**Background**

Chip factories carry 300 mm wafers in closed plastic carriers (FOUPs). The carriers pick up particles and vapours and must be washed and dried regularly. Our customers need a FOUP cleaning machine that one operator loads by hand in an ISO class 5 cleanroom. We expect to sell 30 a year.

**Goals**

- Clean and dry at least 12 carriers an hour, each as a shell and its separate door.
- Leave no visible water and add no particles.
- Keep the polycarbonate carriers below 70 °C.
- Build cost of about €140,000.

**Constraints**

- Shells to SEMI E47.1, 426 × 333 × 338 mm and 4.2 kg, with bottom seats to SEMI E57. Doors to SEMI E62, 365 × 307 mm.
- Floor space 2.2 m wide and 2.0 m deep over all fittings, with doors shut. Ceiling at 3.0 m.
- The way in passes a doorway 2.3 m high. The machine may arrive in sections.
- Dry mass up to 1,750 kg.
- Nothing may swing into the aisle in front.
- Powered guards close with no more than 75 N (ISO 14120).
- Electricity: three-phase 380 V, 50 Hz, up to 45 kW.
- Ultrapure water: 20 °C, 3 bar, up to 8 l/min, by a 25 mm pipe. No hot water is supplied.
- Nitrogen and dry air: 6 bar, G½ connections.
- Drain 63 mm; exhaust duct 250 mm.

We build wet-process equipment. Our own shop has machining, sheet and tube work, welding, plastics fabrication, electrical assembly and a clean test bay. Regular suppliers cover castings, forgings, mouldings, rubber, springs, gears, printed parts, circuit boards, surface treatment and catalogue components.

# The design

## Twelve carriers an hour means a batch

I plan five minutes of washing, fifteen of drying and about five of handling. At 25 minutes a cycle, single-carrier chambers would need 12 × 25/60 = 5 copies of pump, heater and filter. One chamber with six carriers gives 6 × 60/25 = 14 an hour from one set, so the cost target chooses the batch.

The load cases follow:

- **Spin:** a 4.2 kg shell, 0.4 m from the axis at 120 rpm, pulls with 4.2 × 12.57² × 0.4 = 265 N.
- **Drive:** 400 N m peak at the rotor.
- **Door seal:** up to 900 N on a leaf's guide.

## Choices that shape the cabinet

| Question | Chosen | Alternative | Why it loses |
|---|---|---|---|
| Where six shells go | Three tiers of two shells and two doors; rotor 1,210 across | Six shells and six doors in one ring | Rotor about 1,700 across; the cabinet grows to about 2.5 m, over the 2.2 m limit |
| Loading door | Two sliding leaves | Hinged door | Swings into the aisle |
| Hot water | Heated tank | Heating in the line | Spray takes 13 l/min; the supply gives 8 |
| Rotor bearings | One below, one near the top of a tall fixed housing | Short spindle in the floor | Its running seal sits where the water runs off |
| Skin | 10 mm polypropylene, 9 kg/m² | 2 mm steel, 16 kg/m² | About 150 kg more on 22 m², most of the mass margin |

Wet chamber and services stand side by side, parted by the frame's middle posts. The electrical bay is above the water plant, behind a steel partition.

## Getting under a 2.3 m doorway

The drying air unit sits on top, so I make the top a separate section that parts at 2,210 mm. The tallest thing left below is the exhaust's rubber socket, at 2,290. With the feet wound up the machine rolls on castors, 20 lower. Four bolts hold the top section, reached from the roof through tubes. The exhaust pipe slides into the flared socket as the section comes down.

## Spinning water off without losing a shell

Shells sit on three kinematic pins, mouth outward. Tier pitch is 385: 338 of shell, 6 of shelf and 22 to lift over the front lip make 366.

Lip and hook share the 265 N, and I take 140 N for each. At the hook's pivot the section is 12 × 11.4 mm, so the stress is 140 × 66/(12 × 11.4²/6) = 36 MPa. PEEK yields near 100 MPa at room temperature. Whether the hook lasts isn't shown: its fatigue at 60 °C, with the notch of the screw hole, must be worked out before release. The load acts along the pivot and cannot turn the hook open.

The fixed housing is a 140/110 tube, 1,100 tall. One shell's pull at its top bends it by 265 × 1,100³/(3 × 193,000 × 11.7 million) = 0.05 mm. Rotor rim and nozzle tips are 16.5 mm apart.

A 25:1 gearbox turns 3,000 rpm into 120. Under the keyway the shaft keeps a 39.5 mm core, so 400 N m gives 33 MPa. The running seals that face the water sit near the top, under a cap that turns with the rotor. The housing's foot joint stands over 30 mm above the chamber floor and has O-rings.

## Hot water from a thin supply

Forty-eight nozzles at 0.25 l/min take 12 l/min, and weep holes another 1. A limiter lets in 6 l/min. Warming that by 40 K takes 0.1 × 4.19 × 40 = 16.8 kW, so an 18 kW heater leaves 1.2 kW for losses; whether it holds 60 °C is to be tested.

The tank holds 336 × 556 × 205 mm = 38 l between its low and full switches. It lasts 38/(13 − 6) = 5.4 minutes and refills while the load dries. The heater's rods lie below the low level.

Drying air, 1,300 m³/h warmed by 38 K, takes another 16.5 kW. It falls from the filter through the rotor and leaves below, so particles are carried down.

## A door that may touch a hand

Each leaf has a 25 mm cylinder, cheaper than a servo axis. Shutting uses 1.6 bar on the rod side: 0.16 × 412 mm² = 66 N. At 1.8 bar it would be 74 N, which leaves the regulator only 1 N of margin. An inflatable seal then closes the gap round the opening, so the cylinders only squeeze a soft strip where the leaves meet. Each leaf moves 350 mm and clears the 690 mm opening. A light curtain guards it, and spring-extended pins lock the leaves.

## Made thirty times a year

No shape earns a mould or casting at this volume.

| Pieces | Material | Process | What it asks of the shape |
|---|---|---|---|
| Frame | 304 tube | Sawn, drilled, welded | Straight members, tapped walls |
| Skin | Flame-retardant PP | Laser, router, hot-gas welding | Flat sheets with locating grooves |
| Chamber, tank | 316L | Laser, rolling, folding, welding | Single curves, open corners |
| Spindle | 316L; 304 lower bearing sleeve; aluminium motor lantern | Turning, milling | Round pilots |
| Rotor cage | 316L | Laser, turning, welding | Flat plates and rods |
| Carrier contacts | PEEK, UHMW-PE; 316L lip blocks | Turning, milling | Solid blocks and pins |
| Leaves | 316L, polycarbonate panes | Laser, folding, routing | Folded edges |
| Water and gas tubes | PFA | Cut, hot-bent | One 50 mm bend radius |
| Air unit | 304 | Laser, folding, welding | Flanged boxes |

Four outer water manifolds need only two drawings, because each serves again turned end for end.

Polypropylene grows far more than steel. The walls therefore stand on their lowest cleats, float on pins above and have 8 mm free at the top.

I buy motor, gearbox, bearings, seals, cylinders, linear guide, pump, valves, heaters, fan, filters, sensors and switchgear.

## Order of assembly

1. Weld the frame with its leak pan; fit feet and castors.
2. Lower in the bowl with its outer manifolds and outflow box.
3. Build spindle and drive on the bench; lower them through the pedestal.
4. Fit baffle, splash cap and rotor, then the chamber lid.
5. Hang the leaves; add their cylinders and locks.
6. Fit water plant, gas panel and tubes, then switchgear.
7. Hang the walls.
8. Set on the top section; add filters, doors and covers.

## Check against the brief

| Target | Verdict |
|---|---|
| 12 carriers an hour | 14 planned; wash, dry and handling times to be tested, the last with 12 pieces out and 12 in |
| Dry, no added particles | To be tested |
| ISO class 5 room | Not shown: the electrical bay's rear fan blows into the room. Its particles must be counted, and its outlet ducted away if they exceed the class |
| Carriers below 70 °C | Water and air set for about 60 °C; to be tested |
| SEMI shells and doors | Met: six of each; shells 426 wide between plates 444 apart, doors 365 between 372 |
| 2.2 × 2.0 m, 3.0 m ceiling | Met once it stands: 2.05 × 1.81 m from lamp to drain pipe, 2.70 m high. Missed in setting up: the top section can't be set on under this ceiling until its lifting frame exists |
| 2.3 m doorway | Met: 2.29 m on its feet, 2.27 m on castors |
| 1,750 kg dry | About 1,550 kg estimated; to be weighed |
| Clear aisle | Met: the leaves slide inside the cabinet. Swung fully open, the electrical bay's front door would reach 300 mm past the front, so two stops on the side wall hold it at 100°, 145 mm behind the front |
| 75 N closing force | 66 N calculated; to be measured. Full closing at 1.6 bar is to be tested |
| 45 kW | Met: 39.3 kW with both heaters on |
| 8 l/min of water | Met: 6 l/min |
| Water, gas, drain, exhaust connections | Met: 25 mm, G½, 63 mm, 250 mm |
| €140,000 | Not costed: parts and shop hours must be priced. One chamber, pneumatic leaves, processes without moulds and shared manifolds serve it |

Weak spots that stay open:

- The top shelf is at 1,677 mm and a shell's handles are about 170 higher. Short operators will need a step. Lest they fall with a shell in hand, we must supply a broad, braked platform with a handrail; its height is to be tried, and it takes aisle room during loading, beyond the 2.0 m floor depth, which the customer must be asked to allow.
- Hot spray ends after 5.4 minutes, so a longer wash means a pause. If the wash tests call for a longer wash without a pause, the tank must grow.
- The top section must rise about 120 mm before its lower edge clears the exhaust socket and it can move sideways. That leaves some 180 mm for lifting gear under a 3.0 m ceiling. Slings to one hook don't fit, so it needs a rated low frame, raised from both sides; its strength has to be worked out and proved by a trial lift.

## High shelf, low ceiling

The model that follows still lacks the platform and the lifting frame. Until both exist, loading by short operators and setting on the top section under a 3.0 m ceiling are missed, and they hold up its release.

design.py (build123d, millimetres) builds the pieces and their assembly, and ends with product, the parts list, where each made piece names the folder of its shop programs. Its other words: bodies: what moves as one, the first standing still; joins: how the copies of a body hold; joints: a tree, each at 0 in the pose drawn; stops: copies that meet at the end of a range; couples: gears, screws, belts and cables; order: each copy with the way it comes from, and how far; show: about six seconds of the product at work; yearly: how many are made in a year; spec: the ratings, loads, sizes and flows of such a product; drives: what moves each axis; tools: tool points with their payload; unit: two parts of one bought reducer or screw; harnesses: wires and cables with their ends, holds and runs, cut to length. Part 1 of 9:

FILE: design.py
"""FOUP cleaning machine: a centrifugal washer and dryer for six 300 mm wafer carriers and their doors."""

from collections import namedtuple
from functools import cache
from math import asin, cos, degrees, hypot, radians, sin, sqrt, tan

from build123d import *


UP, DOWN, LEFT, RIGHT, FRONT, BACK = (0, 0, 1), (0, 0, -1), (-1, 0, 0), (1, 0, 0), (0, -1, 0), (0, 1, 0)
BOTH = (-1, 1)
CUT = Mode.SUBTRACT
ON_BASE = (Align.CENTER, Align.CENTER, Align.MIN)
CLEAR = {3: 3.4, 4: 4.5, 5: 5.5, 6: 6.6, 8: 9, 10: 11, 12: 13.5}  # clearance holes, ISO 273 medium
PITCH = {3: 0.5, 4: 0.7, 5: 0.8, 6: 1, 8: 1.25, 10: 1.5, 12: 1.75, 24: 3}
CORE = {3: 2.5, 4: 3.3, 5: 4.2, 6: 5, 8: 6.8, 10: 8.5, 12: 10.2}  # tap drills, DIN 336
PILOT = 3.3  # for a 4.2 tapping screw in polypropylene
SLIP = 0.05  # comes off a spigot that slips into its bore
WELD_GAP = 0.1  # on the diameter of a hole that a boss is welded into
BARB = 0.5
GASKET, SQUEEZE = 2, 0.4

# Cabinet, frame and feet
WIDTH, DEPTH, HEIGHT = 1980, 1680, 2700
SKIRT_Z, SPLIT_Z = 90, 2210  # the top section lifts off at the split, behind the band
SKIN = 10
IN_X, IN_Y = WIDTH / 2 - SKIN, DEPTH / 2 - SKIN
AXIS_X = -228  # middle of the loading opening, and the rotor's axis
FOOT_AT, FOOT_D, FOOT_STEM = (878, 735), 70, 24
FOOT_THREAD_ZS, FOOT_FLATS, FOOT_FLAT_ZS = (60, 155), 19, (38, 52)  # a foot winds up by 35, and the castors carry after 20
CASTOR_AT, WHEEL_D, WHEEL_W, WHEEL_LIFT, TRAIL = (878, 607), 65, 26, 20, 20
CASTOR_HOLES, CASTOR_PLATE_T = (36, 26), 5
TUBE, BEAM, LIGHT = (50, 50, 4), (50, 100, 4), (40, 40, 3)  # width, height and wall of the frame's tubes
BAR, DEEP, HOOD_BAR = TUBE[0], BEAM[1], LIGHT[0]
POST_X, POST_Y, DIVIDE_X = IN_X - BAR / 2, IN_Y - BAR / 2, 525  # the middle posts divide chamber from services
BASE_Z, DECK_Z, BAY_Z = 190, 755, 950  # tops of the base, the chamber's deck and the electrical bay's rails
CORNER_PLATE = (200, 300, 15)
CORNER_Z = BASE_Z - BAR - CORNER_PLATE[2]
LONG, LONG_X = POST_X + DIVIDE_X - BAR, (DIVIDE_X - POST_X) / 2
SHORT, SHORT_X = POST_X - DIVIDE_X - BAR, (DIVIDE_X + POST_X) / 2
ACROSS = 2 * POST_Y - BAR
BEAM_Y, BEAM_SLEEVE_D, BEAM_SLEEVE_WALL, BEARER_Y, JOIST_YS = 150, 20, 3, 360, (-500, 0, 500)
BEAM_SLEEVE_L = DEEP + 10
CLEAT, CLEAT_HOLE, CLEAT_WASHER, CLEAT_PIN_L = (60, 40, 15), 15, 25, 30  # the skin shifts on its screws by 4.5 each way
GROWTH = 8  # room for the polypropylene skin, which gains 5.4 on the frame's height in 20 K
WALL_TOP = SPLIT_Z - GROWTH
LONG_CLEATS, SIDE_CLEATS, HOOD_CLEATS = (-645, 645), (-700, 700), (-700, 700)  # along their rails
HOOD_X, HOOD_Y, HOOD_TOP = IN_X - HOOD_BAR / 2, IN_Y - HOOD_BAR / 2, HEIGHT - SKIN
HOOD_BOLT_YS, KEY_TUBE_D, KEY_TUBE_WALL = (-500, 500), 20, 2
LIFTING_PLUG, LIFTING_NECK, EYE_BOLT = (HOOD_BAR - 2 * LIGHT[2] - 0.2, 20), (26, 16), (12, 24)  # diameter and length of each
AIR_RAIL_Y, ROOF_RAIL_Y = 250, 400
PAN, PAN_T, PAN_DRAIN_AT = (1850, 1550, 40), 2, (410, 700)
SKID_XS, SKID_LENGTH = (-795, 595, 895), 1500
SKID_Z = BASE_Z + PAN_T + BAR

# Skin, covers, side doors and controls
OPEN_W, OPEN_H, OPEN_Z = 690, 1200, 1488  # the loading opening, and the height of its middle
JAMB = 57  # behind the skin
BEAMS, BEAM_D, BEAM_DEPTH = (40, 29), 12, 23  # light curtain: pitch and count, hole, and its place behind the skin
CURTAIN_SCREWS = (-595, 595)
BAND_Z, BAND_H, BAND_T = 2173, 75, 8
BAND_PLAYS = (5.5, 3)  # over the lower skin, at the band's lower edge and at the split
COVER_Z = 205  # sill of the lower covers
COVER, COVER_PULLS = (1086, 502), (266, 600)  # opening; pulls from the middle, and their height
SIDE_COVER, SIDE_COVER_PULLS = (1218, 604), (293, 763)
SIDE_COVER_Y = 6
SEAM = 1
LET_IN, GROOVE_PLAY, GROOVE_R = 4, 0.2, 4  # what is welded on edge to a wall stands in a routed groove
SIDE_Y, HOOD_H = IN_Y + LET_IN, HEIGHT - SPLIT_Z
PULL, PULL_CUT = (108, 48), (100, 40)
MAGNET_D, MAGNET_GRIP, MAGNET_BARB, MAGNET_IN, STOP_STRIP, STOP_SHIFT = 25, 0.1, (0.25, 1.2), 22, (70, 360), 15
DOORS_Y, DOORS_Z, DOORS_W, DOORS_H = -70, 1542, 1074, 1108  # opening of the electrical bay
DOOR_PULL_U, VENT_U, VENT_V, VENT, VENT_CUT, VENT_T = 54, 263, 292, 145, 125, 12
HINGE, HINGE_T, HINGE_VS, HINGE_HOLES = 65, 6, (-422, 0, 422), (20, 20)
GUARD_AT, GUARD_HOLES, STOP_BAR_H, STOP_BAR_V = (70, 510), (-36, 36), 50, DOORS_H / 2 + 5
SWING_STOP, SWING_STOP_TAB, SWING_STOP_VS, DOOR_SWINGS = (60, 60, 20), 24, (-150, 150), (100, 180)  # foot, reach and thickness; the front and rear side doors' swings in degrees
PORT_Y, PORT_ZS, PORT_D, PORT_HOLE = 617, (1811, 1971), 75, 63
ISOLATOR_AT, ISOLATOR_CUT, ISOLATOR_PLATE, ISOLATOR_DEPTH, ISOLATOR_HOLES = (-720, 1550), (110, 150), (130, 196, 4), 100, (45, 88)  # in the rear wall, over the supplies
GAUGE_XS, GAUGE_Z, GAUGE_D, GAUGE_BODY, GAUGE_DISPLAY = (640, 840), 1906, 121, 114, (52, 16, -13)
RECESS_X, RECESS_Z, RECESS_W, RECESS_H = 740, 1554, 336, 518
PANEL_DEPTH, PANEL_LEAN, PANEL_T = 60, 3.5, 3  # at its middle; degrees
PANEL_SCREW_VS = (-230, 0, 230)
SCREEN, SCREEN_V, SCREEN_CUT, SCREEN_HOLES = (316, 214), 100, (280, 180), (149, 98)
STOP_AT, SELECTOR_AT, BUTTON_PITCH, BUTTON_VS = (-42, -51), (42, -51), 90, (-124, -194)
BUTTONS = [(k * BUTTON_PITCH, v) for v in BUTTON_VS for k in (-1, 0, 1)]
RED_BUTTONS, GREEN_BUTTONS = BUTTONS[1:3], BUTTONS[:1] + BUTTONS[3:]
BUTTON_HOLE, BUTTON_STROKE = 22.3, 4  # IEC 60947-5-1
LAMP_AT, LAMP_BASE, LAMP_TIER, LAMP_SCREWS = (747, 2408), (90, 220, 25), 66, ((0, -80), (0, 80))
ROOF_COVER_XS, GRILLE_XS, ROOF_COVER_W, ROOF_COVER_T = (-610, 478), (480, 930), 824, 3
ROOF_COVER_FRONT, ROOF_COVER_SCREW_XS, GRILLE_SCREW_XS = -805, (-560, -66, 428), (530, 880)
GRILLE_SLOT, GRILLE_GRID = (170, 8), (200, 14, 2, 50)  # pitches and counts

# Chamber, drain and exhaust
BOWL_R, BOWL_T, BOWL_TOP = 670, 2, 2114
BOWL_OUT = BOWL_R + BOWL_T
THROAT_Y, THROAT_Z, THROAT_T = -732, 875, 4  # the throat's front, its sill and its plate
RIM_W, RIM_T, LID_T, LID_FRONT = 30, 6, 3, THROAT_Y + 6  # the lid stays clear of the door frame's weld
LID_Z = BOWL_TOP + RIM_T + GASKET - SQUEEZE
LID_TOP = LID_Z + LID_T
DOOR_FRAME_WS, DOOR_FRAME_T = (23, 36), 15  # at the sides, where the leaves' ribs reach past it, and at head and sill
SEAL_LAND, SEAL_W, SEAL_GROOVE, SEAL_R = 4, 16, 12, 40
SEAL_STEM_AT, SEAL_STEM_L = (-OPEN_W / 2 - SEAL_LAND - SEAL_W / 2, -500), 20
FLOOR_Z, FLOOR_T, FLOOR_FALL = 790, 3, 1.5  # degrees, toward the rear
PEDESTAL_D, PEDESTAL_WALL, PEDESTAL_FOOT, PEDESTAL_PLATE, PEDESTAL_BORE, PEDESTAL_BOLT_X = 324, 6, 400, 15, 290, 170
PEDESTAL_CORNER, FLOOR_PLAY = 10, 0.3
LUG_R, LUG_D, LUG_T, FOOT_RING = 703, 60, 6, (BOWL_R - 4, BOWL_OUT + 12)
BOWL_Z = DECK_Z + LUG_T
LUG_X = sqrt(LUG_R ** 2 - BEARER_Y ** 2)
BAFFLE, BAFFLE_T, BAFFLE_RISE, BAFFLE_POSTS = (1220, 410), 1.5, 55, (520, 6)
BAFFLE_POST_D, BAFFLE_POST_THREAD = 16, 14
EAR_W, EAR_RING_Z, EAR_RING_W, EAR_RING_T = 46, 864, 12, 3  # ears on the rim and on a ring hold the outer manifolds
OUTLET_Y, STACK_AT, STACK_D, STACK_WALL, SPIGOT_H, DUCT_BOLTS = 535, (355, 640), 250, 4, 60, (143, 12)
SOCKET_STOP, SOCKET_L, SOCKET_D, SOCKET_GRIP, CLAMP_ZS = 4, 80, 260, 0.5, (-25, 25)
STACK_PLAY, SLIDE_L, SLIDE_LIP_ZS, SLIDE_FLARE = 25, 82, (52, 66), 8  # the stack grows by 17 at 80 C
BOX_XS, BOX_YS, BOX_TOP, BOX_T = (-370, 490), (398, 778), 700, 2  # the outflow box
BOX_SHALLOW, BOX_DEEP, SUMP_W = 140, 200, 160
DRAIN_AT, DRAIN_Z, DRAIN_D, DRAIN_SEAT, DRAIN_OUT = (410, 600), 370, 63, 50, 40
WEIR_H, WEIR_HOLE = 42, 6  # the drain stands so high over the sump's floor, and the probe 35
TRAP_D, TRAP_ZS, TRAP_WALL, TRAP_DIP, TRAP_SEAT = 110, (-120, 44), 5, 85, 70
LEG_AT, LEG_D, LEG_Z, LEG_THREAD = (455, JOIST_YS[-1]), 20, BASE_Z + 17, 24
PROBE_AT, PROBE_BOSS, PROBE_THREAD, BOSS_HOLE_PLAY = (410, 530), (34, 10), (20, 1.5), 2
LAMP_BOSS, LAMP_THREAD = (58, 12), (40, 1.5)
NECK_D, NECK_FLANGE, NECK_GAP, NECK_GASKET = 400, 444, 10, (404, 15)  # the flange passes the air rails with 8 to spare
LID_HOLE, LID_HOLE_PITCH, LID_HOLE_RINGS = 34, 43, 4
NECK_TOP = SPLIT_Z + HOOD_BAR - NECK_GAP
CHAMBER_LAMP_AT, AIR_PROBE_AT, CHAMBER_TAP_AT, LID_LUGS = (0, -400), (130, -400), (400, -400), (520, 3)
SENSOR_ANGLE, SENSOR_RISE, SENSOR_BOSS, SENSOR_SPIGOT, SENSOR_THREAD = -24, 325, (48, 16), 32, (18, 1)  # a load sensor looks at each tier, level with the load's upper rim and the nose of a shut hook
LIFTING_LUG, SHACKLE_HOLE = (90, 60, 70, 4), 22  # foot, width, height and thickness

# Spindle and drive
SPINDLE_Z, BASE_PLATE_D, BASE_PLATE_T, RECESS = 830, 390, 25, 3  # the base plate's underside is the spindle's datum
BASE_BOLTS, HOUSING_BOLTS, LANTERN_BOLTS = (178, 8, 22.5), (88, 6), (82, 6, 30)  # radius, count, first angle
SLEEVE_BOLTS, HUB_BOLTS, GEARBOX_BOLTS, MOTOR_BOLTS = (62.5, 6), (60, 6, 30), (65, 4, 45), (72.5, 4, 45)
HOUSING_D, HOUSING_BORE, HOUSING_TOP, HOUSING_FLANGE = 140, 110, 1955, (210, 20)
HOUSING_Z = SPINDLE_Z + BASE_PLATE_T
SHAFT_D, SEAT_D, END_D, CLIP_D, CLIP_T = 58, 50.02, 45, 47, 2  # body, bearing seats m6, keyed ends, DIN 471 grooves
BEARING_BORE, LOWER_BEARING, UPPER_BEARING = 50, (110, 27), (90, 20)  # 1310 and 6210: outside, width
LOWER_BEARING_Z = SPINDLE_Z + RECESS - LOWER_BEARING[1]
CLIP_GROOVE = CLIP_T + 0.15
CLIP_ZS = (LOWER_BEARING_Z - CLIP_GROOVE, HOUSING_TOP + UPPER_BEARING[1])
SLEEVE_D, SLEEVE_FLANGE, SLEEVE_DROP, LIP_SEAL = 130, (190, 15), 45, 8
UPPER_SLEEVE_H, UPPER_SPIGOT, RETAINER_H, FLOAT = 20.6, 20, 26, 2
LOWER_SEAL_D, INNER_SEAL_D, TOP_SEAL_D, LIP_GRIP, CASE_GRIP = 65, 68, 72, 0.2, 0.3  # DIN 3760
LOWER_ABUTMENT, UPPER_ABUTMENT = (96, 9), (80, 3)  # diameter and depth of the room beside each bearing
LOWER_SLEEVE_BORE, UPPER_SLEEVE_BORE, RETAINER_BORE, WEEP_D, INNER_SEAL_Z = 55, 72, 62, 4, 5
WEEP_Z = INNER_SEAL_Z + LIP_SEAL + WEEP_D / 2
BASE_O_RING, HOUSING_O_RING = (300, 4), (148, 3)
O_RING_GROOVE, HOUSING_GROOVE = (149.5, 155, 3.1), (74, 78, 2.3)  # radii and depth
HUB_Z, HUB_D, HUB_PILOT, HUB_FLANGE, CAP_T, CAP_R, CAP_SKIRT = 2003, 80, 70, (160, 19), 2, 6, (172, 160)
ROTOR_CAP, ROTOR_CAP_CROWN, ROTOR_CAP_LAND = (148, 16), (32, 28), (66, 0.5)  # diameter and height of each
HEAD_ROOM_D, HUB_SCREW_ROOM, CAP_SCREW_SEAT = 20, 11, 15
SHAFT_Z, COUPLING_D, COUPLING_HUB, COUPLING_GAP = 731, 80, 45, 24
KEY, KEY_SEAT, KEYWAY, KEY_GRIP = (14, 9), 5.5, 3.8, 0.04  # DIN 6885, seat P9
KEYS = ((SHAFT_Z + COUPLING_HUB / 2, 36), (HUB_Z + 36, 56))  # height and length of each
GEARBOX_Z, GEARBOX_L, GEARBOX_SHAFT, GEARBOX_PILOT, GEAR_RATIO = 642, 160, 32, 110, 25
GEARBOX_FLANGE_T, MOTOR_FLANGE_T, LANTERN_FLOOR = 10, 12, 25
MOTOR_Z, MOTOR_L, MOTOR_SHAFT, INPUT_SCREW_Z = GEARBOX_Z - GEARBOX_L, 230, 22, 28
LANTERN_Z, LANTERN_D, LANTERN_FLANGE, SENSOR_Z = SPINDLE_Z - SLEEVE_FLANGE[1], 146, 12, 730
LANTERN_WINDOW, LANTERN_WINDOW_Z = (70, 96, 12), GEARBOX_Z + 77
SHROUD_ARC, SHROUD_H, SHROUD_T, SHROUD_SCREW_ZS = 80, 140, 1.5, (-60, 60)  # the guard over that window

# Rotor and its load
ROTOR_R, ROTOR_RIM, CORE_R, CORE_W, CHORD_W = 605, 25, 175, 40, 40
TIER_Z, TIER, TIERS = 907, 385, 3  # top of the lowest shelf; pitch; count
SENSOR_ZS = [TIER_Z + k * TIER + SENSOR_RISE for k in range(TIERS)]
SHELF_T, SIDE_T, RING_T, WHEEL_T = 6, 4, 8, 15
WHEEL_Z, CAGE_Z = TIER_Z + TIERS * TIER, TIER_Z - SHELF_T
TIE_ROD_D, TIE_RODS, AIR_HOLES = 20, (ROTOR_R - ROTOR_RIM / 2, 4, 45), (140, 8, 22.5)
SHELL_TURNS, DOOR_TURNS = (180, 0), (90, 270)  # a holder's y points outward; the first faces the opening
FOUP_R, MOUTH_Y = 375, 166  # the wafers' axis from the rotor's; the mouth from the wafers' axis, SEMI E47.1
KC_PINS = ((-115, 80), (115, 80), (0, -120))  # kinematic coupling, SEMI E57
PIN_D, PIN_H, PIN_FLAT, PIN_FLANK, PIN_CROWN_R = 12, 13, 2, 7.8, 15
PIN_STUD, PIN_RELIEF, PIN_SLOT = (8, 10), (6.2, 2), (1.5, 2)  # diameter or width, and length
EDGE_Y = MOUTH_Y + 1  # the holders' outer edge
SHELL_HALF, SHELL_BACK, DOOR_HALF, DOOR_BACK = 222, -189, 186, 55
SHELL_BOLTS = [(s * 206, y) for s in BOTH for y in (-115, 125)]
DOOR_BOLTS = [(s * 170, y) for s in BOTH for y in (73, 149)]
SHELF_WINDOWS = (([(0, 25)], 190, 220), ([(-162, 10), (162, 10)], 54, 250), ([(-75, -138), (75, -138)], 100, 50))  # places, width and depth
DOOR_SHELF_WINDOW, SHELF_WINDOW_R = ([(0, 107)], 170, 56), 15
SHELL_NOTCH, DOOR_NOTCH = (220, 245, 250, 30), (100, 54, 100, 20)  # for the hands, in the side plates: height of the middle, depth, height, radius
MISLOAD_POSTS, MISLOAD_D, MISLOAD_H = ((180, -165),), 30, 45
BUMPER, BUMPER_RAMP, BUMPER_SCREWS, SHELL_BUMPER_AT, DOOR_BUMPER_AT = (200, 30, 24), (20, 10), (-70, 70), (45, 55), (128, 260)
FOUP_DOOR, DOOR_LIFT = (365, 307, 22), 24  # SEMI E62
DOOR_GUIDE_L, DOOR_GUIDE_H, DOOR_GUIDE_FOOT, DOOR_GUIDE_SCREWS = 280, DOOR_LIFT + 14, (26, 10), ((-115, 118), (115, 118))
DOOR_GROOVE, DOOR_CHEEKS, DOOR_LEAD_IN, HOOK_ROOM, HOOK_ROOM_R = (MOUTH_Y - FOUP_DOOR[2] - 0.5, MOUTH_Y + 0.5), (12, 10), 4, 184, 9
LIP, LIP_POCKET, LIP_CORNER, PIVOT_Z = (50, 18, 22), 4, 6, 7  # the block that holds a shell's lower rim and carries the hook below
HOOK_W, HOOK_T, HOOK_L, HOOK_NOSE, SHOULDER = 20, 11.4, 80, 28, (8, 12)
HOOK_Y = EDGE_Y + LIP[1] - LIP_POCKET

# Loading door
LEAF_BACK_Y, LEAF_W, LEAF_H, LEAF_GAP, STROKE = -750, 373, 1334, 2, 350
LEAF_PAN, LEAF_SKIN, LEAF_PLATE = 17, 2, 4  # depth of the folded face, its sheet, and the back plate
LEAF_T, LEAF_U = LEAF_PAN + LEAF_PLATE, LEAF_GAP + LEAF_W / 2
LEAF_RIB, MEETING_SEAL = (50, 1230), (8, 6)  # depth and length; width and free thickness
LEAF_BAR, LEAF_BAR_V = (352, 80, 12), 623
WINDOW, WINDOW_U, WINDOW_R = (175, 954), 176, 5
PANE_LAP, PANE_T = 14, 12
LEAF_SCREWS = [(WINDOW_U - LEAF_U + s * 122, v) for s in BOTH for v in (-450, -150, 150, 450)]
TRACK_Z, TRACK_L, TRACK_HOLES = SPLIT_Z - BAR / 2, 1240, (60, 21)
CARRIAGE_US, CARRIAGE_HOLES = (57, 195), (18, 16)
HANGER_US, HANGER_ZS, HANGER_T = (6, 246), (2130, 2208), 8
HANGER_U = sum(HANGER_US) / 2
DRIVE_ARM_VS, DRIVE_ARM_TIP, ROD_HOLE = (-22, 28), 24, 24
BUSH_NECK, BUSH_FLANGE, BUSH_HOLES = (16, HANGER_T / 2 + 0.1), (38, 4.5), (14.5, 2)  # diameter and length of each; for a pin spanner
BUSH_L = BUSH_NECK[1] + BUSH_FLANGE[1]
HANGER_SCREWS, HANGER_SCREW_Z = (-90, -30, 30, 90), 2142
DRIVE_PAD_U, DRIVE_PAD_YS, DRIVE_PAD_T = 230, (-720, -560), 10
PAD_TOP = LID_TOP + DRIVE_PAD_T
CYLINDER_YS, CYLINDER_RISE, CYLINDER_HALF, FOOT_HOLES = (-650, -592), 25, 210, (20, 194)  # ISO 6432, 25 bore
LOCK_Y, LOCK_RISE, LOCK_H, LOCK_STROKE, LOCK_HOLES, LOCK_SLOT = -734, 30, 47, 20, (14, 27), (18, 12)
LEAF_SENSORS, LEAF_SENSOR_THREAD, LEAF_SENSOR_REACH, SENSOR_BRACKET, SENSOR_BRACKET_Y = ((-14, 54), (14, 54)), (12, 1), 28, (56, 68, 6), -712
GUIDE_US, GUIDE_L, GUIDE_FOOT, GUIDE_CHEEK, GUIDE_SCREWS, GUIDE_SCREW_Y = (-360, 0, 360), 80, 45, 15, (-22, 22), 6
GUIDE_TOE, GUIDE_DEPTH, GUIDE_LEAD_IN = 17, 24, (8, 2)
GUIDE_SLOT, GUIDE_FLOOR = (LEAF_BACK_Y + POST_Y - LEAF_T - 0.5, LEAF_BACK_Y + POST_Y + 0.5), OPEN_Z - LEAF_H / 2 - 5 - DECK_Z
GUTTER = (820, 60, 32)
GUTTER_Y, GUTTER_Z = BAR - IN_Y + GUTTER[1] / 2, DECK_Z - 10 - GUTTER[2]

# Manifolds, water plant and gas panel
MANIFOLD_D, MANIFOLD_WALL, MANIFOLD_R, NOZZLE_THREAD = 25, 4, 648, (10, 1)
WATER_ANGLES, GAS_ANGLES = (-10, 70, 150, 230), (190, 110, 30, -50)  # each from its riser to the end of its ring main
WATER_MAIN_Z, GAS_MAIN_Z, MAIN_LEG, RISER_LEG, RISER_BRACKET_Z, BRACKET_T = 2165, 2193, 80, 322, 1550, 2
INNER_R, INNER_ANGLES, INNER_TOP, STAY_Z = 125, (-30, 210, 30, 150), 2000, 1840  # water on the right, gas on the left
STAY, STAY_T, RISER_BRACKET = (260, 170, 22), 6, (40, 140, 22)  # the bracket's width, its leg, and its reach past the riser
NOZZLE_RISE, NOZZLE_STEP = 20, 32  # each water manifold sprays one step higher than the last; a cone wets 43 of the load's outer face
OUTER_NOZZLES = [[TIER_Z + k * TIER + NOZZLE_RISE + NOZZLE_STEP * (j + i * len(WATER_ANGLES)) for k in range(TIERS) for i in range(3)] for j in range(len(WATER_ANGLES))]
INNER_NOZZLES = GAS_JETS = [TIER_Z + k * TIER + z for k in range(TIERS) for z in (90, 250)]
HOSE_D, HOSE_WALL, HOSE_BEND, SOCKET = 19.05, 1.5, 50, 15  # 3/4 inch PFA tube
GROMMET_HOLE = 26
TEE_END, VALVE_END, VALVE_RISE, VALVE_LIFT, VALVE_HOLES = 20, 40, 35, 6, ((0, -35), (0, 35))  # tube ends and mounting face from a fitting's middle
MANIFOLD_Z = OUTER_NOZZLES[0][0] + OUTER_NOZZLES[-1][-1] - WATER_MAIN_Z + TEE_END  # turned end for end, the first two water manifolds serve as the last two
LINK, SHORT_LINK, LONG_LINK, PORT_THREAD, PORT_PITCH, LEAK_THREAD = 85, 50, 210, 27, 2, (12, 1)
FEED_Z, PANEL_STEP, HANGER_X = 565, 140, 350  # level of the tubes under the deck; from one line to the next on a panel
FILL_DROP, DELIVERY_Y, PURGE_AT, GAS_RISER_Y, GAS_CRANK_ZS = 110, -340, (440, -250), -500, (875, 1075)  # where the tubes bend
PLANT_XS, PLANT_T = (560, 920), 4
PLANT_Z = SKID_Z + PLANT_T
TANK, TANK_AT, TANK_T, TANK_LEG, TANK_FOOT, TANK_RIM = (340, 560, 490), (740, 380), 2, 10, 30, (20, 6)
TANK_WALL_H = TANK[2] - TANK_T - GASKET + SQUEEZE - TANK_RIM[1]
TANK_TOP, FILL_PAD, FILL_PAD_FACE = PLANT_Z + TANK[2], 20, (70, 100)
TANK_FEET, TANK_LID_SCREWS = [(x, y) for x in (-25, 80) for y in (-295, 295)], [(s * 159, y) for s in BOTH for y in (-250, 0, 250)]
FILL_VALVE_Y, FILL_Y, LEVEL_AT, VENT_AT, OVERFLOW_AT, HEATER_AT = 555, 420, (770, 350), (-100, -160), (600, 630), (640, 330)
HEATER_THREAD, HEATER_SOCKET, TANK_BOSS, COCK_AT, COCK_PLUG_Z = (72, 2), (92, 20), (42, 14), (860, 284), 22
PUMP_X, PUMP_Y, PUMP_END, PUMP_HOLES, SUCTION_Z, DELIVERY_Z = 770, -160, 95, (85, 55), 290, 420
FILTER_Y, FILTER_END, FILTER_HEAD, FILTER_HOLES, STAND_X, STAND_HOLES = -480, 55, 30, (25, 22), -80, ((-110, -22), (-110, 22))
STAND_W, STAND_T, STAND_FOOT, STAND_TIP = 140, 6, 48, 45
GAUGE_PORT, GAUGE_THREAD = (50, -22, 0), (12, 1.5)  # in the filter's head
WATER_PANEL_X, WATER_PANEL_YS, WATER_Z, VALVE_PANEL_T = DIVIDE_X + BAR / 2, (-770, -470), DECK_Z - DEEP / 2, 3
WATER_X, WATER_PANEL_H = WATER_PANEL_X + VALVE_PANEL_T + VALVE_RISE, 390
BLOCK_Y, BLOCK_HOLES, WATER_VALVE_Y, PORT_DEPTH = -700, ((-25, 25), (25, -25)), -560, 14
BLOCK_PORTS = {UP: (PORT_THREAD, PORT_PITCH, 20, 45), FRONT: (PORT_THREAD, PORT_PITCH, 16, 35), BACK: (PORT_THREAD, PORT_PITCH, 16, 35),
               RIGHT: (PORT_THREAD, PORT_PITCH, 8, 35), LEFT: (12, 1.75, 8, 35)}  # thread and pitch; bore and depth of the passage
DOSER_AT, DOSER_HOLES, CANISTER_AT, CANISTER, LEAK_AT = (690, -660), ((0, -55), (0, 55)), (845, -660), (120, 150, 290), (660, -60)
CANISTER_TRAY = (CANISTER[0] + 10, CANISTER[1] + 10, 50)
GAS_X, GAS_PANEL_YS, GAS_PANEL_SCREW_YS, GAS_PANEL_TOE, GAS_PANEL_PASSAGE = -860, (-440, 570), (-380, 60, 500), 20, 36
REGULATOR_Y, GAS_VALVE_Y, MERGE_Y, GAS_FILTER_Y, GAS_FILTER_END = 505, 215, 70, -145, 110
ISLAND_AT, ISLAND_HOLES = (-200, 380), (115, 35)
INLETS = [(TANK_AT[0], TANK_TOP + FILL_PAD + VALVE_RISE), (GAS_X, FEED_Z), (GAS_X, FEED_Z - PANEL_STEP)]  # water, nitrogen and dry air, in the rear wall
INLET_THREAD, INLET_END = 36, 35
INLET_Y = DEPTH / 2 - INLET_END
LIMITER_Y, PURGE_FILTER_X = INLET_Y - LINK - TEE_END, AXIS_X - HANGER_X / 2

# Drying air unit, measured from the rotor's axis
AIR_Z, AIR_XS, AIR_W, AIR_H, AIR_T, AIR_FLANGE = SPLIT_Z + HOOD_BAR, (-344, 1130), 684, 370, 2, 28
BULKHEAD_XS, BULKHEAD_PORT, BULKHEAD_PORT_ZS, AIR_JOINT_X = (342, 700), (580, 130), (280, 100), 357  # filter | heater | fan
AIR_LID_Z, AIR_TOP_T, NUT_STRIP = AIR_H + GASKET - SQUEEZE, 3, (20, 5)
AIR_TOP_Z, AIR_SCREW_Y = AIR_LID_Z + AIR_TOP_T, AIR_W / 2 + AIR_T + AIR_FLANGE / 2
AIR_SCREW_X, FAN_X, FAN_SCREW_XS, FAN_BOLTS, FAN_STAND_H, INLET_RING_BOLTS = -250, 920, (860, 980), (80, 4, 45), 190, (120, 4, 45)
FILTER_LID_XS, AIR_TOP_XS = (-330, -110, 110, 330), (390, 630, 870, 1110)
ULPA, SEAT_Z, SEAT_T, SEAT_OPENING, CLAMP_AT, CLAMP_T, CLAMP_LEG = (610, 150), 50, 4, 560, (282, 309.5), 4, 30
AIR_HEATER_X, AIR_HEATER_CUT, AIR_HEATER_HOLES = 530, (220, 600), (125, 280)
FAN_STAND, FAN_STAND_T, FAN_TIE_Z, IONISER_HOLES = (200, 340, 540), 3, 135, (-242, 242)  # width, and span over legs and feet
PREFILTER, INTAKE_SEAL, INTAKE_D = (440, 740, 40), (360, 600, 20), 216
IONISER_SUPPLY, IONISER_SUPPLY_AT, IONISER_SUPPLY_HOLES = (50, 110, 40), (780, -570), ((0, -62), (0, 62))

# Electrical bay
PARTITION_X, PARTITION_T, PARTITION_ZS, PARTITION_SCREW_YS = DIVIDE_X + BAR / 2, 1.5, (995, 2130), (-700, 700)
BAY_ROOF_XS, BAY_ROOF_Z, BAY_ROOF_T, CONNECTOR_T = (526, IN_X - HOOD_BAR), SPLIT_Z + 8, 2, 4  # the top section's floor over the bay
GLAND_STRIP_X, GLAND_STRIP_Z, CROSSING_Z = 538, PARTITION_ZS[1] + BAR / 2, SPLIT_Z - BAR / 2  # its dry face and lower edge; where cables pass it
PLATE_W, PLATE_T, PLATE_RISE, PLATE_Z, PLATE_SCREW_YS = 1040, 2.5, 120, 1570, (-500, -70, 360)
PLATE_TOE, PLATE_HEEL = 20, 25  # its feet, to either side of their screws
DUCT, DUCT_L, DUCT_VS, TRUNK_L, TRUNK_U, DUCT_SCREWS = (40, 60), 938, (500, 260, -20, -300, -500), 1040, 492, (-300, 300)
DUCT_PITCH, DUCT_SLOT = 40, 28
RAIL_U, RAIL_L, RAIL_SCREWS, DEVICE_GAP = -150, 600, (-290, 0, 290), 2  # top-hat rail 35 x 7.5, EN 60715
DEVICES = {"Residual current breaker": (72, 85, 76), "Power breaker": (54, 85, 76), "Drive breaker": (54, 85, 76), "Control breaker": (36, 85, 76), "Power supply": (86, 125, 130),
           "Heater contactor": (55, 115, 130), "Drive contactor": (45, 85, 95), "Temperature limiter": (23, 100, 115), "Safety relay": (45, 100, 120),
           "PLC": (130, 100, 82), "PLC module": (45, 100, 82), "Signal terminals": (62, 90, 70), "Power terminals": (62, 70, 70)}  # width, height, depth
TAGS = {"Residual current breaker": ["F1"], "Power breaker": ["F2", "F3"], "Drive breaker": ["F4", "F5"], "Control breaker": ["F6", "F7", "F8"], "Power supply": ["G1"],
        "Heater contactor": ["K1", "K2"], "Drive contactor": ["K3", "K4"], "Safety relay": ["K5", "K6"], "Temperature limiter": ["B1", "B2"], "PLC": ["A0"],
        "PLC module": ["A1", "A2", "A3", "A4"], "Signal terminals": ["X1", "X2", "X3", "X4", "X5"], "Power terminals": ["X6", "X7", "X8"],
        "Main breaker": ["Q1"], "Solid-state relay": ["V1", "V2"], "Servo drive": ["T1"], "Line filter": ["Z1"]}  # as in the circuit diagram
RAIL_ROWS = {380: ["X3", "X5", "X6", "X8", "F6", "F5", "F4", "F2", "F3", "F1"], 120: ["X4", "K5", "K6", "B1", "B2", "K4", "K3", "K1", "K2"],
             -160: ["A0", "A1", "A2", "A3", "A4", "F7", "F8", "G1"], -400: ["X1", "X2", "X7"]}  # each row stands against its rail's rear end
BUSBAR_TAGS = RAIL_ROWS[380][-6:]
UNITS = {"Main breaker": (160, 140, 120), "Solid-state relay": (120, 190, 150), "Servo drive": (90, 220, 190), "Line filter": (50, 220, 90)}
UNIT_EAR, FINS = 17, {"Solid-state relay": (56, 128), "Servo drive": (56, 96)}  # depths between which air passes a heat sink
UNITS_AT = {"Main breaker": [(320, 380)], "Solid-state relay": [(240, 120), (400, 120)], "Servo drive": [(320, -160)], "Line filter": [(400, -160)]}
BOARD, BOARD_AT, BOARD_HOLES, BOARD_RISE = (90, 110, 1.6), (200, -160), (40, 50), 12 - PLATE_T
BOARD_CORNER, BOARD_HOLE = 3, 3.2
BOARD_PINS = {"J1": ("LEAK_SW", "LOW_SW", "FULL_SW", "OVER_SW", "AIR_PT", "0V", "WATER_PT", "0V"), "J2": ("+24V", "0V", "WATER_T", "AIR_T", "OVER", "FULL", "LOW", "LEAK")}
EARTH_AT, EARTH_SCREWS, EARTH_WAYS, EARTH_BAR_T = (320, -400), (-110, 110), (22, 8), 10

# Ways of the cables and hoses
MAINS_LEVEL, CONTROL_LEVEL, SUPPLY_LEVEL, MOTOR_LEVEL = 22, 44, 88, 110  # of terminals and wires, over the mounting plate
GLAND_X, GLAND_THREAD, LID_BUNDLE, LARGE_BUNDLE, SMALL_BUNDLE, SUPPLY_D = 810, (25, 1.5), 18, 15, 9, 26
TIE_LUG, TIE_LUG_T, TIE_EYE, TIE_EYES, TIE_BRIDGE_H = (44, 10), 6, (12, 5), (140, 4), 34  # a tie rail has a row of eyes
BRIDGE_U, FAN_BRIDGE_U, BRIDGE_ZS = 40, 380, (2060, 1680, 1630)  # a fan's cable twists along the hinge line, between a bridge on the wall and one on the door
CABLE_ARM, HOSE_POST, HOSE_POST_Y, CABLE_POST_L = (200, 40, 20), (20, 20, 2), -480, IN_X - BAR - GLAND_STRIP_X
CABLE_BAR_X, PLANT_POST_AT, MOTOR_POST_X, CROSS_POST_Y, SENSOR_POST_Y = 660, (575, -60), 110, -520, -380
LID_GLAND_Y, TAP_UNION_Y, POWER_SOCKET_AT, SIGNAL_SOCKETS, HOSE_UNIONS = -494, -545, (815, -385), ((760, -700), (700, -440)), ((620, -680), (660, -680))
POWER_THREAD, SIGNAL_THREAD, UNION_THREAD, FAN_PLUG_ROOM = (40, 1.5), (16, 1.5), (14, 1), 60
BEAM_LUG_Z, ARM_TIP, ARM_EYE, ARM_R = 680, 30, (20, 20, 5), 10
CABLE_ARMS = ((-640, 1450), (-640, 1760), (PORT_Y, PORT_ZS[1] - 40))  # two behind the control panel, and one under the supply
HOOP, HOOP_T, HOOP_Y, HOOP_LEG_U = (1180, 110, 25), 10, -522, 350  # length, height and width of the bar over the door's drives
ISLAND_PORTS, FAN_SOCKET_AT, IONISER_SOCKET_X = (14, 15), (1068, -305), 265
FILTER_TAP_X, FILTER_TAP_ZS, TAP_L = 300, (28, 290), 18  # under and over the filter
GUTTER_DRAIN_X, GUTTER_RETURN_Z, STUB = 290, 610, (10, 1, 25)
HOSE_BAR_L, HOSE_BAR_Y, CLIP_PITCH = 800, -175, 130
EARTH_COLLAR, RING_LUG_T = 3, 1.5


# ---- Places and features that many pieces share

def facing(point, way=UP, x_dir=None):
    """A place whose z points along way; on an upright face its y points up."""
    level = Vector(UP).cross(Vector(way))
    return Location(Plane(origin=point, z_dir=way, x_dir=x_dir or (level if level.length > 0.01 else RIGHT)))


def on(places, points, z=0, way=UP):
    """The same points, at height z, on each of several places."""
    return [at * facing((x, y, z), way) for at in places for x, y in points]


def corners(x, y):
    return [(i * x, j * y) for i in BOTH for j in BOTH]


def polar(r, angle):
    return r * cos(radians(angle)), r * sin(radians(angle))


def circle_of(r, count, start=0):
    return [polar(r, start + 360 * k / count) for k in range(count)]


def row(pitch, count):
    return [pitch * (k - (count - 1) / 2) for k in range(count)]


def area(xs, ys, mode=Mode.ADD):
    with Locations((sum(xs) / 2, sum(ys) / 2)):
        Rectangle(abs(xs[1] - xs[0]), abs(ys[1] - ys[0]), mode=mode)


def pierce(points, d):
    with Locations(*points):
        Circle(d / 2, mode=CUT)


def cutout(points, width, height, radius=0):
    with Locations(*points):
        if radius:
            RectangleRounded(width, height, radius, mode=CUT)
        else:
            Rectangle(width, height, mode=CUT)


def block(xs, ys, zs, mode=Mode.ADD):
    with Locations((sum(xs) / 2, sum(ys) / 2, sum(zs) / 2)):
        Box(*(abs(b - a) for a, b in (xs, ys, zs)), mode=mode)


def slab(width, height, zs, radius=0, at=(0, 0), mode=Mode.ADD):
    with BuildSketch(Plane.XY.offset(zs[0])) as s:
        with Locations(at):
            RectangleRounded(width, height, radius) if radius else Rectangle(width, height)
    extrude(s.sketch, zs[1] - zs[0], mode=mode)


def boss(points, d, length, way=UP, mode=Mode.ADD):
    with Locations(*[facing(point, way) for point in points]):
        Cylinder(d / 2, length, align=ON_BASE, mode=mode)


def drill(points, d, depth, way):
    boss(points, d, depth, way, CUT)


def round_bar(d, zs, points=((0, 0),), mode=Mode.ADD):
    boss([(x, y, zs[0]) for x, y in points], d, zs[1] - zs[0], UP, mode)


def bore(d, zs, points=((0, 0),)):
    round_bar(d, zs, points, CUT)


def hexagon(flats, zs, mode=Mode.ADD):
    with BuildSketch(Plane.XY.offset(zs[0])) as s:
        RegularPolygon(flats / 2, 6, major_radius=False)
    extrude(s.sketch, zs[1] - zs[0], mode=mode)


def turned(profile, mode=Mode.ADD, arc=360, start=0):
    """Revolves a profile of (r, z) about z."""
    with BuildSketch(Plane.XZ.rotated((0, 0, start))) as s:
        Polygon(*profile, align=None)
    revolve(s.sketch, Axis.Z, arc, mode=mode)


def prism(plane, outline, span, mode=Mode.ADD):
    with BuildSketch(plane.offset(span[0])) as s:
        Polygon(*outline, align=None)
    extrude(s.sketch, span[1] - span[0], dir=plane.z_dir, mode=mode)


def bend_radius(t):
    return t if t < 3 else 1.5 * t


def folded(plane, middle, t, span):
    """Sheet of thickness t with square bends: its middle line on a plane, run out along that plane's normal."""
    points = [Vector(*point) for point in middle]
    ways = [(b - a).normalized() for a, b in zip(points, points[1:])]
    lefts = [Vector(-w.Y, w.X) * t / 2 for w in ways]
    shifts = [lefts[0], *(a + b for a, b in zip(lefts, lefts[1:])), lefts[-1]]
    left, right = ([point + shift * side for point, shift in zip(points, shifts)] for side in (1, -1))
    with BuildSketch(plane.offset(span[0])) as s:
        Polygon(*right, *left[::-1], align=None)
        for k in range(1, len(ways)):
            inner, outer = (left[k], right[k]) if ways[k - 1].cross(ways[k]).Z > 0 else (right[k], left[k])
            fillet(s.vertices().sort_by_distance(inner)[0], bend_radius(t))
            fillet(s.vertices().sort_by_distance(outer)[0], bend_radius(t) + t)
    extrude(s.sketch, span[1] - span[0], dir=plane.z_dir)


def tray(length, width, depth, t):
    """Sheet with four edges folded up; the corners are welded shut."""
    for plane, a, b in ((Plane.XZ, length, width), (Plane.YZ, width, length)):
        half, flat = (a - t) / 2, b / 2 - t - bend_radius(t)
        folded(plane, [(-half, depth), (-half, t / 2), (half, t / 2), (half, depth)], t, (-flat, flat))


def box_tube(length, section):
    """Rectangular tube along x, about its middle."""
    width, height, wall = section
    with BuildSketch(Plane.YZ) as s:
        RectangleRounded(width, height, 2 * wall)
        RectangleRounded(width - 2 * wall, height - 2 * wall, wall, mode=CUT)
    extrude(s.sketch, length / 2, both=True)


def tap_wall(section, side, points, d):
    """Tapped holes in one wall of a box tube, each at (along, across)."""
    width, height, wall = section
    drill([(a, b, side[2] * height / 2) if side[2] else (a, side[1] * width / 2, b) for a, b in points], d, 2 * wall, -Vector(side))


def ring(outside, inside, zs):
    round_bar(outside, zs)
    bore(inside, zs)


def countersink(points, d, z, depth):
    """For ISO 10642 heads, from the face at z."""
    bore(CLEAR[d], (z - depth, z), points)
    with Locations(*[facing((x, y, z), DOWN) for x, y in points]):
        Cone(1.12 * d, d / 2, 0.62 * d, align=ON_BASE, mode=CUT)


def blind_tap(points, d, z, depth):
    """Tapped from the face at z, upward if depth is positive; the drill goes three pitches further."""
    mouths, way = [(x, y, z) for x, y in points], UP if depth > 0 else DOWN
    drill(mouths, d, abs(depth), way)
    drill(mouths, CORE[d], abs(depth) + 3 * PITCH[d], way)


def rims(builder, *wanted):
    """The circular edges about z, each given as (diameter, z)."""
    return [edge for edge in builder.edges().filter_by(GeomType.CIRCLE) for d, z in wanted
            if abs(2 * edge.radius - d) < 0.01 and (edge.arc_center - Vector(0, 0, z)).length < 0.01]


# ---- Standard parts

@cache
def make_screw(standard, d, length):
    with BuildPart() as p:
        round_bar(d, (-length, 0))
        if standard == "ISO4762":
            head, key = {4: (7, 3), 5: (8.5, 4), 6: (10, 5), 8: (13, 6), 10: (16, 8), 12: (18, 10)}[d]
            round_bar(head, (0, d))
            hexagon(key, (d / 2, d), CUT)
        elif standard == "ISO4017":
            flats, height = {6: (10, 4), 8: (13, 5.3), 10: (16, 6.4), 12: (18, 7.5)}[d]
            hexagon(flats, (0, height))
        elif standard == "ISO10642":
            turned([(0, -0.62 * d), (d / 2, -0.62 * d), (1.12 * d, 0), (0, 0)])
            hexagon(0.6 * d, (-0.4 * d, 0), CUT)
        elif standard == "ISO4026":
            hexagon(d / 2, (-d / 2, 0), CUT)
        elif standard != "ROD":
            head, height = {3: (5.6, 2.4), 4: (7.6, 2.2), 4.2: (8, 3.5), 5: (9.5, 2.75), 6: (10.5, 3.3)}[d]
            turned([(0, 0), (head / 2, 0), (head / 2, height / 4), (head / 4, height), (0, height)])
    return p.part


@cache
def make_washer_screw(d, length, washer=0):
    # its captive washer, to ISO 7093 or wider, spreads the load on plastics
    with BuildPart() as p:
        with Locations((0, 0, d / 4)):
            add(make_screw("ISO4762", d, length + d / 4))
        round_bar(washer or 3 * d, (0, d / 4))
    return p.part


@cache
def make_shoulder_screw(length):
    # ISO 7379
    with BuildPart() as p:
        round_bar(6, (-11, 0))
        round_bar(SHOULDER[0] - SLIP, (0, length))
        round_bar(13, (length, length + 5.5))
        hexagon(4, (length + 2, length + 5.5), CUT)
    return p.part


@cache
def make_nut(d, flats, height):
    with BuildPart() as p:
        hexagon(flats, (0, height))
        bore(d, (0, height))
    return p.part


@cache
def make_ring(inside, outside, height):
    # a bearing ring, lip seal, washer, ring nut or standoff
    with BuildPart() as p:
        ring(outside, inside, (0, height))
    return p.part


@cache
def make_barbed_disc(height):
    # pressed in with z = 0 first; the plastic closes behind the barb
    with BuildPart() as p:
        r, (rise, length) = MAGNET_D / 2, MAGNET_BARB
        turned([(0, 0), (r - rise, 0), (r + rise, length), (r, length), (r, height), (0, height)])
    return p.part


# ---- Cabinet, frame and feet

def castor_holes():
    return [(CASTOR_AT[0] - IN_X + x, CASTOR_AT[1] + TRAIL - IN_Y + y) for x, y in corners(*CASTOR_HOLES)]


def along(places, across=0):
    return [(a, across) for a in places]


def cleat_places():
    """A wall stands on its lowest cleats; the others float on pins, clear of their rails. The hole is over the rail's middle, and y points to the wall."""
    out = []
    def rail(wall, reach, spots, z, way):
        for a in spots:
            point = (a, wall[1] * reach, z) if wall[1] else (wall[0] * reach, a, z)
            out.append(facing(point, way, Vector(wall).cross(Vector(way))))
    for wall in (FRONT, BACK):
        for spots, middle in (([LONG_X + a for a in LONG_CLEATS], DECK_Z), ([SHORT_X], BAY_Z)):
            for z, way in ((BASE_Z, UP), (middle + GROWTH, UP), (WALL_TOP - BAR, DOWN)):
                rail(wall, POST_Y, spots, z, way)
    for wall, middle in ((LEFT, (DECK_Z + GROWTH, UP)), (RIGHT, (BAY_Z - BAR - GROWTH, DOWN))):
        for z, way in ((BASE_Z, UP), middle, (WALL_TOP - BAR, DOWN)):
            rail(wall, POST_X, SIDE_CLEATS, z, way)
    return out


def hood_cleat_places():
    return [facing((a, wall[1] * HOOD_Y, AIR_Z) if wall[1] else (wall[0] * HOOD_X, a, AIR_Z), UP, Vector(wall).cross(Vector(UP)))
            for wall in (FRONT, BACK, LEFT, RIGHT) for a in HOOD_CLEATS]


def castor_places():
    return [Pos(x, y + TRAIL * y / abs(y), CORNER_Z) * Rot(0, 0, 0 if y > 0 else 180) for x, y in corners(*CASTOR_AT)]


@cache
def make_post():
    with BuildPart() as p:
        box_tube(SPLIT_Z - BASE_Z + BAR, TUBE)
    return p.part


@cache
def make_long_rail():
    with BuildPart() as p:
        box_tube(LONG, TUBE)
        tap_wall(TUBE, UP, along(LONG_CLEATS), 6)
    return p.part


@cache
def make_sill_rail():
    # carries the bottom guides of the leaves
    with BuildPart() as p:
        add(make_long_rail())
        tap_wall(TUBE, UP, along([AXIS_X - LONG_X + u + a for u in GUIDE_US for a in GUIDE_SCREWS], GUIDE_SCREW_Y), 8)
    return p.part


@cache
def make_head_rail():
    # carries the linear rail of the leaves
    with BuildPart() as p:
        box_tube(LONG, TUBE)
        tap_wall(TUBE, DOWN, along(LONG_CLEATS), 6)
        tap_wall(TUBE, BACK, along([AXIS_X - LONG_X + u for u in row(*TRACK_HOLES)]), 5)
    return p.part


@cache
def make_short_rail():
    with BuildPart() as p:
        box_tube(SHORT, TUBE)
        tap_wall(TUBE, UP, [(0, 0)], 6)
    return p.part


@cache
def make_side_rail():
    with BuildPart() as p:
        box_tube(ACROSS, TUBE)
        tap_wall(TUBE, UP, along(SIDE_CLEATS), 6)
    return p.part


@cache
def make_upper_side_rail():
    # takes the top section's bolts, or the electrical bay's floor
    with BuildPart() as p:
        box_tube(ACROSS, TUBE)
        tap_wall(TUBE, DOWN, along(SIDE_CLEATS), 6)
        tap_wall(TUBE, UP, along(HOOD_BOLT_YS, HOOD_X - POST_X), 8)
    return p.part


@cache
def make_partition_rail():
    with BuildPart() as p:
        box_tube(ACROSS, TUBE)
        tap_wall(TUBE, FRONT, along(PARTITION_SCREW_YS + PLATE_SCREW_YS), 6)
    return p.part


@cache
def make_left_deck_beam():
    with BuildPart() as p:
        box_tube(ACROSS, BEAM)
        tap_wall(BEAM, UP, along(SIDE_CLEATS), 6)
    return p.part


@cache
def make_right_deck_beam():
    # carries the water panel
    with BuildPart() as p:
        box_tube(ACROSS, BEAM)
        tap_wall(BEAM, FRONT, water_panel_fixings(), 6)
    return p.part


@cache
def make_spindle_beam():
    with BuildPart() as p:
        box_tube(LONG, BEAM)
        bore(BEAM_SLEEVE_D, (-DEEP / 2, DEEP / 2), along([AXIS_X - LONG_X + s * PEDESTAL_BOLT_X for s in BOTH]))
        tap_wall(BEAM, DOWN, [(SKID_XS[0] - LONG_X, 0)], 6)
    return p.part


@cache
def make_beam_sleeve():
    # keeps the bolt from crushing the beam, and its washer clear of the weld
    with BuildPart() as p:
        ring(BEAM_SLEEVE_D, BEAM_SLEEVE_D - 2 * BEAM_SLEEVE_WALL, (-BEAM_SLEEVE_L, 0))
    return p.part


@cache
def make_bearer():
    with BuildPart() as p:
        box_tube(LONG, TUBE)
        tap_wall(TUBE, UP, along([AXIS_X - LONG_X + s * LUG_X for s in BOTH]), 8)
        tap_wall(TUBE, DOWN, along([AXIS_X - LONG_X + u for u in row(HANGER_X, 3)]), 8)
    return p.part


@cache
def make_joist():
    with BuildPart() as p:
        box_tube(2 * POST_X - BAR, TUBE)
    return p.part


@cache
def make_corner_plate():
    # its origin is the frame's outer corner, at half thickness
    with BuildPart() as p:
        with BuildSketch():
            area((-CORNER_PLATE[0], 0), (-CORNER_PLATE[1], 0))
            pierce([(FOOT_AT[0] - IN_X, FOOT_AT[1] - IN_Y)], FOOT_STEM)
            pierce(castor_holes(), 8)
        extrude(amount=CORNER_PLATE[2] / 2, both=True)
    return p.part


@cache
def make_leak_pan():
    with BuildPart() as p:
        tray(*PAN, PAN_T)
        bore(PORT_THREAD + BOSS_HOLE_PLAY, (0, PAN_T), [PAN_DRAIN_AT])
    return p.part


@cache
def make_skid():
    with BuildPart() as p:
        box_tube(SKID_LENGTH, TUBE)
    return p.part


@cache
def make_gas_skid():
    with BuildPart() as p:
        box_tube(SKID_LENGTH, TUBE)
        tap_wall(TUBE, UP, along(GAS_PANEL_SCREW_YS), 6)
    return p.part

@cache
def make_levelling_foot():
    with BuildPart() as p:
        with BuildSketch(Plane.XZ) as s:
            Polygon((0, 0), (FOOT_D / 2, 0), (FOOT_D / 2, 24), (FOOT_STEM / 2, 33), (FOOT_STEM / 2, FOOT_THREAD_ZS[1]), (0, FOOT_THREAD_ZS[1]), align=None)
            fillet(s.vertices().sort_by_distance((FOOT_D / 2, 24))[0], 12)
        revolve(axis=Axis.Z)
        for side in BOTH:
            block((-FOOT_STEM, FOOT_STEM), (side * FOOT_FLATS / 2, side * FOOT_STEM), FOOT_FLAT_ZS, CUT)
    return p.part


@cache
def make_castor_fork():
    with BuildPart() as p:
        axle = WHEEL_LIFT + WHEEL_D / 2 - CORNER_Z
        slab(92, 72, (-CASTOR_PLATE_T, 0), 8)
        bore(CLEAR[8], (-CASTOR_PLATE_T, 0), corners(*CASTOR_HOLES))
        round_bar(64, (-28, -CASTOR_PLATE_T))
        for s in BOTH:
            prism(Plane.YZ, [(-26, -26), (-TRAIL - 12, axle), (-TRAIL - 6, axle - 10), (-TRAIL + 8, axle - 10), (26, -26)], sorted((s * (WHEEL_W / 2 + 1), s * (WHEEL_W / 2 + 4))))
        boss([(-WHEEL_W / 2 - 2, -TRAIL, axle)], 10, WHEEL_W + 4, RIGHT)
    return p.part


@cache
def make_castor_wheel():
    with BuildPart() as p:
        round_bar(WHEEL_D, (-WHEEL_W / 2, WHEEL_W / 2))
        fillet(p.edges().filter_by(GeomType.CIRCLE), 5)
        bore(10.1, (-WHEEL_W / 2, WHEEL_W / 2))
    return p.part


@cache
def make_hood_post():
    with BuildPart() as p:
        box_tube(HOOD_TOP - SPLIT_Z, LIGHT)
    return p.part


@cache
def make_lifting_socket():
    # welded into a post and flush with the roof, it takes a DIN 580 eye bolt
    with BuildPart() as p:
        (plug, plug_l), (neck, neck_l) = LIFTING_PLUG, LIFTING_NECK
        round_bar(neck, (-neck_l, 0))
        round_bar(plug, (-neck_l - plug_l, -neck_l))
        chamfer(rims(p, (neck, 0)), 1)
        blind_tap([(0, 0)], EYE_BOLT[0], 0, -EYE_BOLT[1])
    return p.part


@cache
def make_hood_long_rail():
    with BuildPart() as p:
        box_tube(2 * HOOD_X - HOOD_BAR, LIGHT)
        tap_wall(LIGHT, UP, along(HOOD_CLEATS), 6)
    return p.part


@cache
def make_hood_top_rail():
    with BuildPart() as p:
        box_tube(2 * HOOD_X - HOOD_BAR, LIGHT)
    return p.part


@cache
def make_hood_side_rail():
    with BuildPart() as p:
        box_tube(2 * HOOD_Y - HOOD_BAR, LIGHT)
        bore(KEY_TUBE_D + 0.5, (-HOOD_BAR / 2, HOOD_BAR / 2), along(HOOD_BOLT_YS))
    return p.part


@cache
def make_hood_foot_rail():
    with BuildPart() as p:
        box_tube(2 * HOOD_Y - HOOD_BAR, LIGHT)
        tap_wall(LIGHT, UP, along(HOOD_CLEATS), 6)
        bore(CLEAR[8], (-HOOD_BAR / 2, HOOD_BAR / 2), along(HOOD_BOLT_YS))
    return p.part


@cache
def make_access_tube():
    # open at the roof, it leads a hood bolt and its long key down to the split
    with BuildPart() as p:
        ring(KEY_TUBE_D, KEY_TUBE_D - 2 * KEY_TUBE_WALL, (0, HEIGHT - AIR_Z))
    return p.part


@cache
def make_air_rail():
    # the air box stands on two of these
    with BuildPart() as p:
        box_tube(2 * HOOD_X - HOOD_BAR, LIGHT)
        tap_wall(LIGHT, UP, along([AXIS_X + x for x in (AIR_SCREW_X, *FAN_SCREW_XS)]), 6)
    return p.part


@cache
def make_roof_rail():
    # carries the roof covers and the prefilter tray
    with BuildPart() as p:
        box_tube(2 * HOOD_X - HOOD_BAR, LIGHT)
        tap_wall(LIGHT, UP, along(ROOF_COVER_SCREW_XS + GRILLE_SCREW_XS), 5)
    return p.part
